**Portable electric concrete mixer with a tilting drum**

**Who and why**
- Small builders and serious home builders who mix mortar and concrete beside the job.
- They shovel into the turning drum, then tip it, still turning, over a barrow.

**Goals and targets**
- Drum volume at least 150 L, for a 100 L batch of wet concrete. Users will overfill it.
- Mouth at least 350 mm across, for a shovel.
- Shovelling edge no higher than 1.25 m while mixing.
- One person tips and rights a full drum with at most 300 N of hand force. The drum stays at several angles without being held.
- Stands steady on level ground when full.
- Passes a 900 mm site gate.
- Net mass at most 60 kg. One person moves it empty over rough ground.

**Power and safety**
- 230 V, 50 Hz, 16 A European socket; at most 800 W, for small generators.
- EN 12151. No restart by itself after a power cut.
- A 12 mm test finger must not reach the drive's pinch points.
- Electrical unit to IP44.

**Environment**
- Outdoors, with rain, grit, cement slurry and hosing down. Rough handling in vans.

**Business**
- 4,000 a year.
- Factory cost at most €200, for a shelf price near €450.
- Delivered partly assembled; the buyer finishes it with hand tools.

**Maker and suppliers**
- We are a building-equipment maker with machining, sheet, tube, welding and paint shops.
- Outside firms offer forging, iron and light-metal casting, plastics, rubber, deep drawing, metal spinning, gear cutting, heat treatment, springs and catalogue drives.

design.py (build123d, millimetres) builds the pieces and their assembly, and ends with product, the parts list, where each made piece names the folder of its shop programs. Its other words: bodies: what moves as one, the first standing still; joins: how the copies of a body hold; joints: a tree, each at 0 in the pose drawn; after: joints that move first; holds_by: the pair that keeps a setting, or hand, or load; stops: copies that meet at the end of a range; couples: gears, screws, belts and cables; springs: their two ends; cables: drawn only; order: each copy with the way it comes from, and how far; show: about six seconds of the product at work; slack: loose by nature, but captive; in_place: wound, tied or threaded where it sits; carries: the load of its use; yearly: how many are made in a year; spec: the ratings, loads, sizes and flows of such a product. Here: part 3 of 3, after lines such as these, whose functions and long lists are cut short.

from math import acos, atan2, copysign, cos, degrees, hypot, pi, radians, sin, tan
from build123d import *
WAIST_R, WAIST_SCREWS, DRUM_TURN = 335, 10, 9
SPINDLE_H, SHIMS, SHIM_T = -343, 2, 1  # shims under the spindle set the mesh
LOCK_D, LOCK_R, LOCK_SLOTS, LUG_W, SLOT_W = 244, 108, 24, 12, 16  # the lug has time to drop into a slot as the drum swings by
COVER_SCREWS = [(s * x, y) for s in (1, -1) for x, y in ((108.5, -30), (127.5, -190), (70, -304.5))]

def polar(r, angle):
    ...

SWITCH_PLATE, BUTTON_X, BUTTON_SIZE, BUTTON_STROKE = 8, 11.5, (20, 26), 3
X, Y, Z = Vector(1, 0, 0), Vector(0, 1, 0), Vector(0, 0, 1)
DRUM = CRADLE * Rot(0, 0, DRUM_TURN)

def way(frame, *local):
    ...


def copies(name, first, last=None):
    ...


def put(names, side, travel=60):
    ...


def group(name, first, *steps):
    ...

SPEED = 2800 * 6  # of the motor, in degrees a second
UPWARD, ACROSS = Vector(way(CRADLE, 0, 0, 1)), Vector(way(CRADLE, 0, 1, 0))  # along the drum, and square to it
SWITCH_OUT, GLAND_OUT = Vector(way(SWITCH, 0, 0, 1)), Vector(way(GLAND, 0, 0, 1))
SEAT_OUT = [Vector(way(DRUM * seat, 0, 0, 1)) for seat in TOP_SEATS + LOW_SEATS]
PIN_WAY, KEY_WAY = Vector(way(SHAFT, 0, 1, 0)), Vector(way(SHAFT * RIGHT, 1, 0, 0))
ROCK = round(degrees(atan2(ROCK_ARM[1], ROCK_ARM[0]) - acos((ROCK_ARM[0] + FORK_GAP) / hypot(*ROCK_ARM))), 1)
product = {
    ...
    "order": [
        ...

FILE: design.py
        group("drum", "Bowl-1", put("@cup", UPWARD, 350), put("Vent plug-1", -UPWARD),  # each bearing is pressed in by its outer ring
              put(["Drum bearing inner-2", "Drum bearing outer-2"], -UPWARD, 140), put("Spindle-1", -UPWARD, 140), put(["Drum bearing inner-1", "Drum bearing outer-1"], -UPWARD, 100),
              put("Cup clip-1", -UPWARD, 80), put("Lip seal-1", -UPWARD),
              put("Ring gear-1", -UPWARD, 350), put("Waist gasket-1", UPWARD), *[put(f"Blade washer-{k}", -out) for k, out in enumerate(SEAT_OUT[2:], 1)],
              put(copies("Blade", 2), UPWARD, 250), put("Upper shell-1", UPWARD, 270),
              put(copies("Waist washer", WAIST_SCREWS), UPWARD), put(copies("Waist screw", WAIST_SCREWS), UPWARD),
              *[step for k, out in enumerate(SEAT_OUT, 1) for step in (
                  put(f"Sealing washer-{k}", out), put(f"Blade screw-{k}", out), {"put": [f"Blade nut-{k}"], "path": [out * -25, Vector(way(DRUM, *polar(170, 180 * k - 30))), UPWARD * 600]})]),
        group("shaft", "Pinion shaft-1", put(["Shaft bearing inner-1", "Shaft bearing outer-1"], -X), put("Pinion-1", -X), put("Spring pin-1", PIN_WAY)),  # pinned on the bench, with the hub on an anvil
        group("cradle", "Cradle-1", put("Drive pivot-1", X), put("Tilt pivot-1", -X), put("Spindle boss-1", -UPWARD),
              put("Shaft clip-1", X), put("@shaft", -X, 180), put(["Shaft bearing inner-2", "Shaft bearing outer-2"], X, 70), put("Shaft clip-2", X),
              *[put(shim, UPWARD) for shim in copies("Mesh shim", SHIMS)], put("@drum", UPWARD, 450), put("Spindle washer-1", -UPWARD), put("Spindle bolt-1", -UPWARD),
              put(copies("Guard nut", 4), X), put("Long guard-1", -ACROSS, 100), put("Short guard-1", ACROSS, 100),
              put(copies("Guard spacer", 4), X), put(copies("Guard washer", 4), X), put(copies("Guard screw", 4), X),
              put("@pivot block 1", -X, 120), put("@pivot block 2", X, 120), put("Pivot clip-1", -X), put("Pivot clip-2", X)),
        put("@cradle", Z, 500),
        put(copies("Post bolt", 4), -Y, 80), put(copies("Stand washer", 5, 8), Y), put(copies("Stand nut", 5, 8), Y),
        put("Lock plate-1", -X), put(copies("Bracket washer", 2), -X), put(copies("Bracket bolt", 2), -X), put(copies("Bracket nut", 2), X, 20),
        group("handwheel", "Spoke-1", put("Handwheel rim-1", -X), put("Fork-1", X), put("Preload nut-1", -X)),
        put("Lock spring-1", -X, 70), put("Spring seat-1", -X), put("@handwheel", -X, 70), put("Cross washer-1", UPWARD, 20), put("Cross bolt-1", UPWARD, 85),
        put("Cross washer-2", -UPWARD, 30), put("Cross washer-3", -UPWARD, 30), put("Cross nut-1", -UPWARD, 30), put("Preload lock nut-1", -X), put("Preload screw-1", -X),
        put("End plate-1", X), put(copies("Bracket washer", 3, 6), X), put(copies("Bracket bolt", 3, 6), X), put(copies("Bracket nut", 3, 6), -X, 20),
        put("Pulley spacer-1", X), put("Key-1", KEY_WAY, 15), put("Pulley-1", X), put("Pulley washer-1", X), put("Pulley lock washer-1", X), put("Pulley screw-1", X),
        group("motor", "Motor plate-1", put("Jack nut-1", Z, 20), put("Jack lock nut-1", -Z), put("Jack screw-1", -Z),
              put(["Motor-1", "Rotor-1"], X), put(copies("Motor washer", 4), -X), put(copies("Motor screw", 4), -X), put("Capacitor-1", X), put("Capacitor nut-1", -X)),
        put("@motor", X), {"put": ["Belt-1"], "in_place": "wound"},  # the endless belt is looped on before the jack screw pulls it taut
        put(copies("Plate washer", 4), X), put(copies("Plate screw", 4), X),
        group("cover", "Motor cover-1", put("Duct lid-1", -X, 190), put(["Switch-1", "Switch frame-1", "Stop button-1", "Start button-1"], SWITCH_OUT), put(copies("Switch screw", 2), SWITCH_OUT),
              {"put": copies("Switch nut", 2), "path": [SWITCH_OUT * -60, X * -150]}, put("Gland-1", GLAND_OUT), put("Gland nut-1", -GLAND_OUT, 20)),
        put("Cover gasket-1", X, 220), put("@cover", X, 220), *[{"put": [f"Cover screw-{k}"], "path": [X * -25, Y * copysign(400, x)]} for k, (x, _) in enumerate(COVER_SCREWS, 1)],
        put("Plug-1", -Y, 400),
    ],
    "show": [
        {"move": {"start": BUTTON_STROKE}, "seconds": 0.2},
        {"move": {"start": 0, "motor": 2.2 * SPEED}, "seconds": 2.2, "steady": True},
        {"move": {"unlock": ROCK, "motor": 2.6 * SPEED}, "seconds": 0.4, "steady": True},
        {"move": {"tilt": 6 * 360 / LOCK_SLOTS, "motor": 4.2 * SPEED}, "seconds": 1.6, "steady": True},
        {"move": {"unlock": 0, "motor": 4.6 * SPEED}, "seconds": 0.4, "steady": True},
        {"move": {"stop": BUTTON_STROKE, "motor": 5.6 * SPEED}, "seconds": 1, "steady": True},
        {"move": {"stop": 0}, "seconds": 0.2},
    ],
    "carries": [{"on": ["Bowl-1"], "newtons": 2700}],  # 120 L of wet concrete
    "spec": {
        "volts": 230, "watts": 650,
        "grams": 68000,
        "ip": 44,
        "loads": [{"in": n, "bar": 0.15} for n in ("Bowl-1", "Upper shell-1")],  # the head of wet concrete in an open drum
    },
}
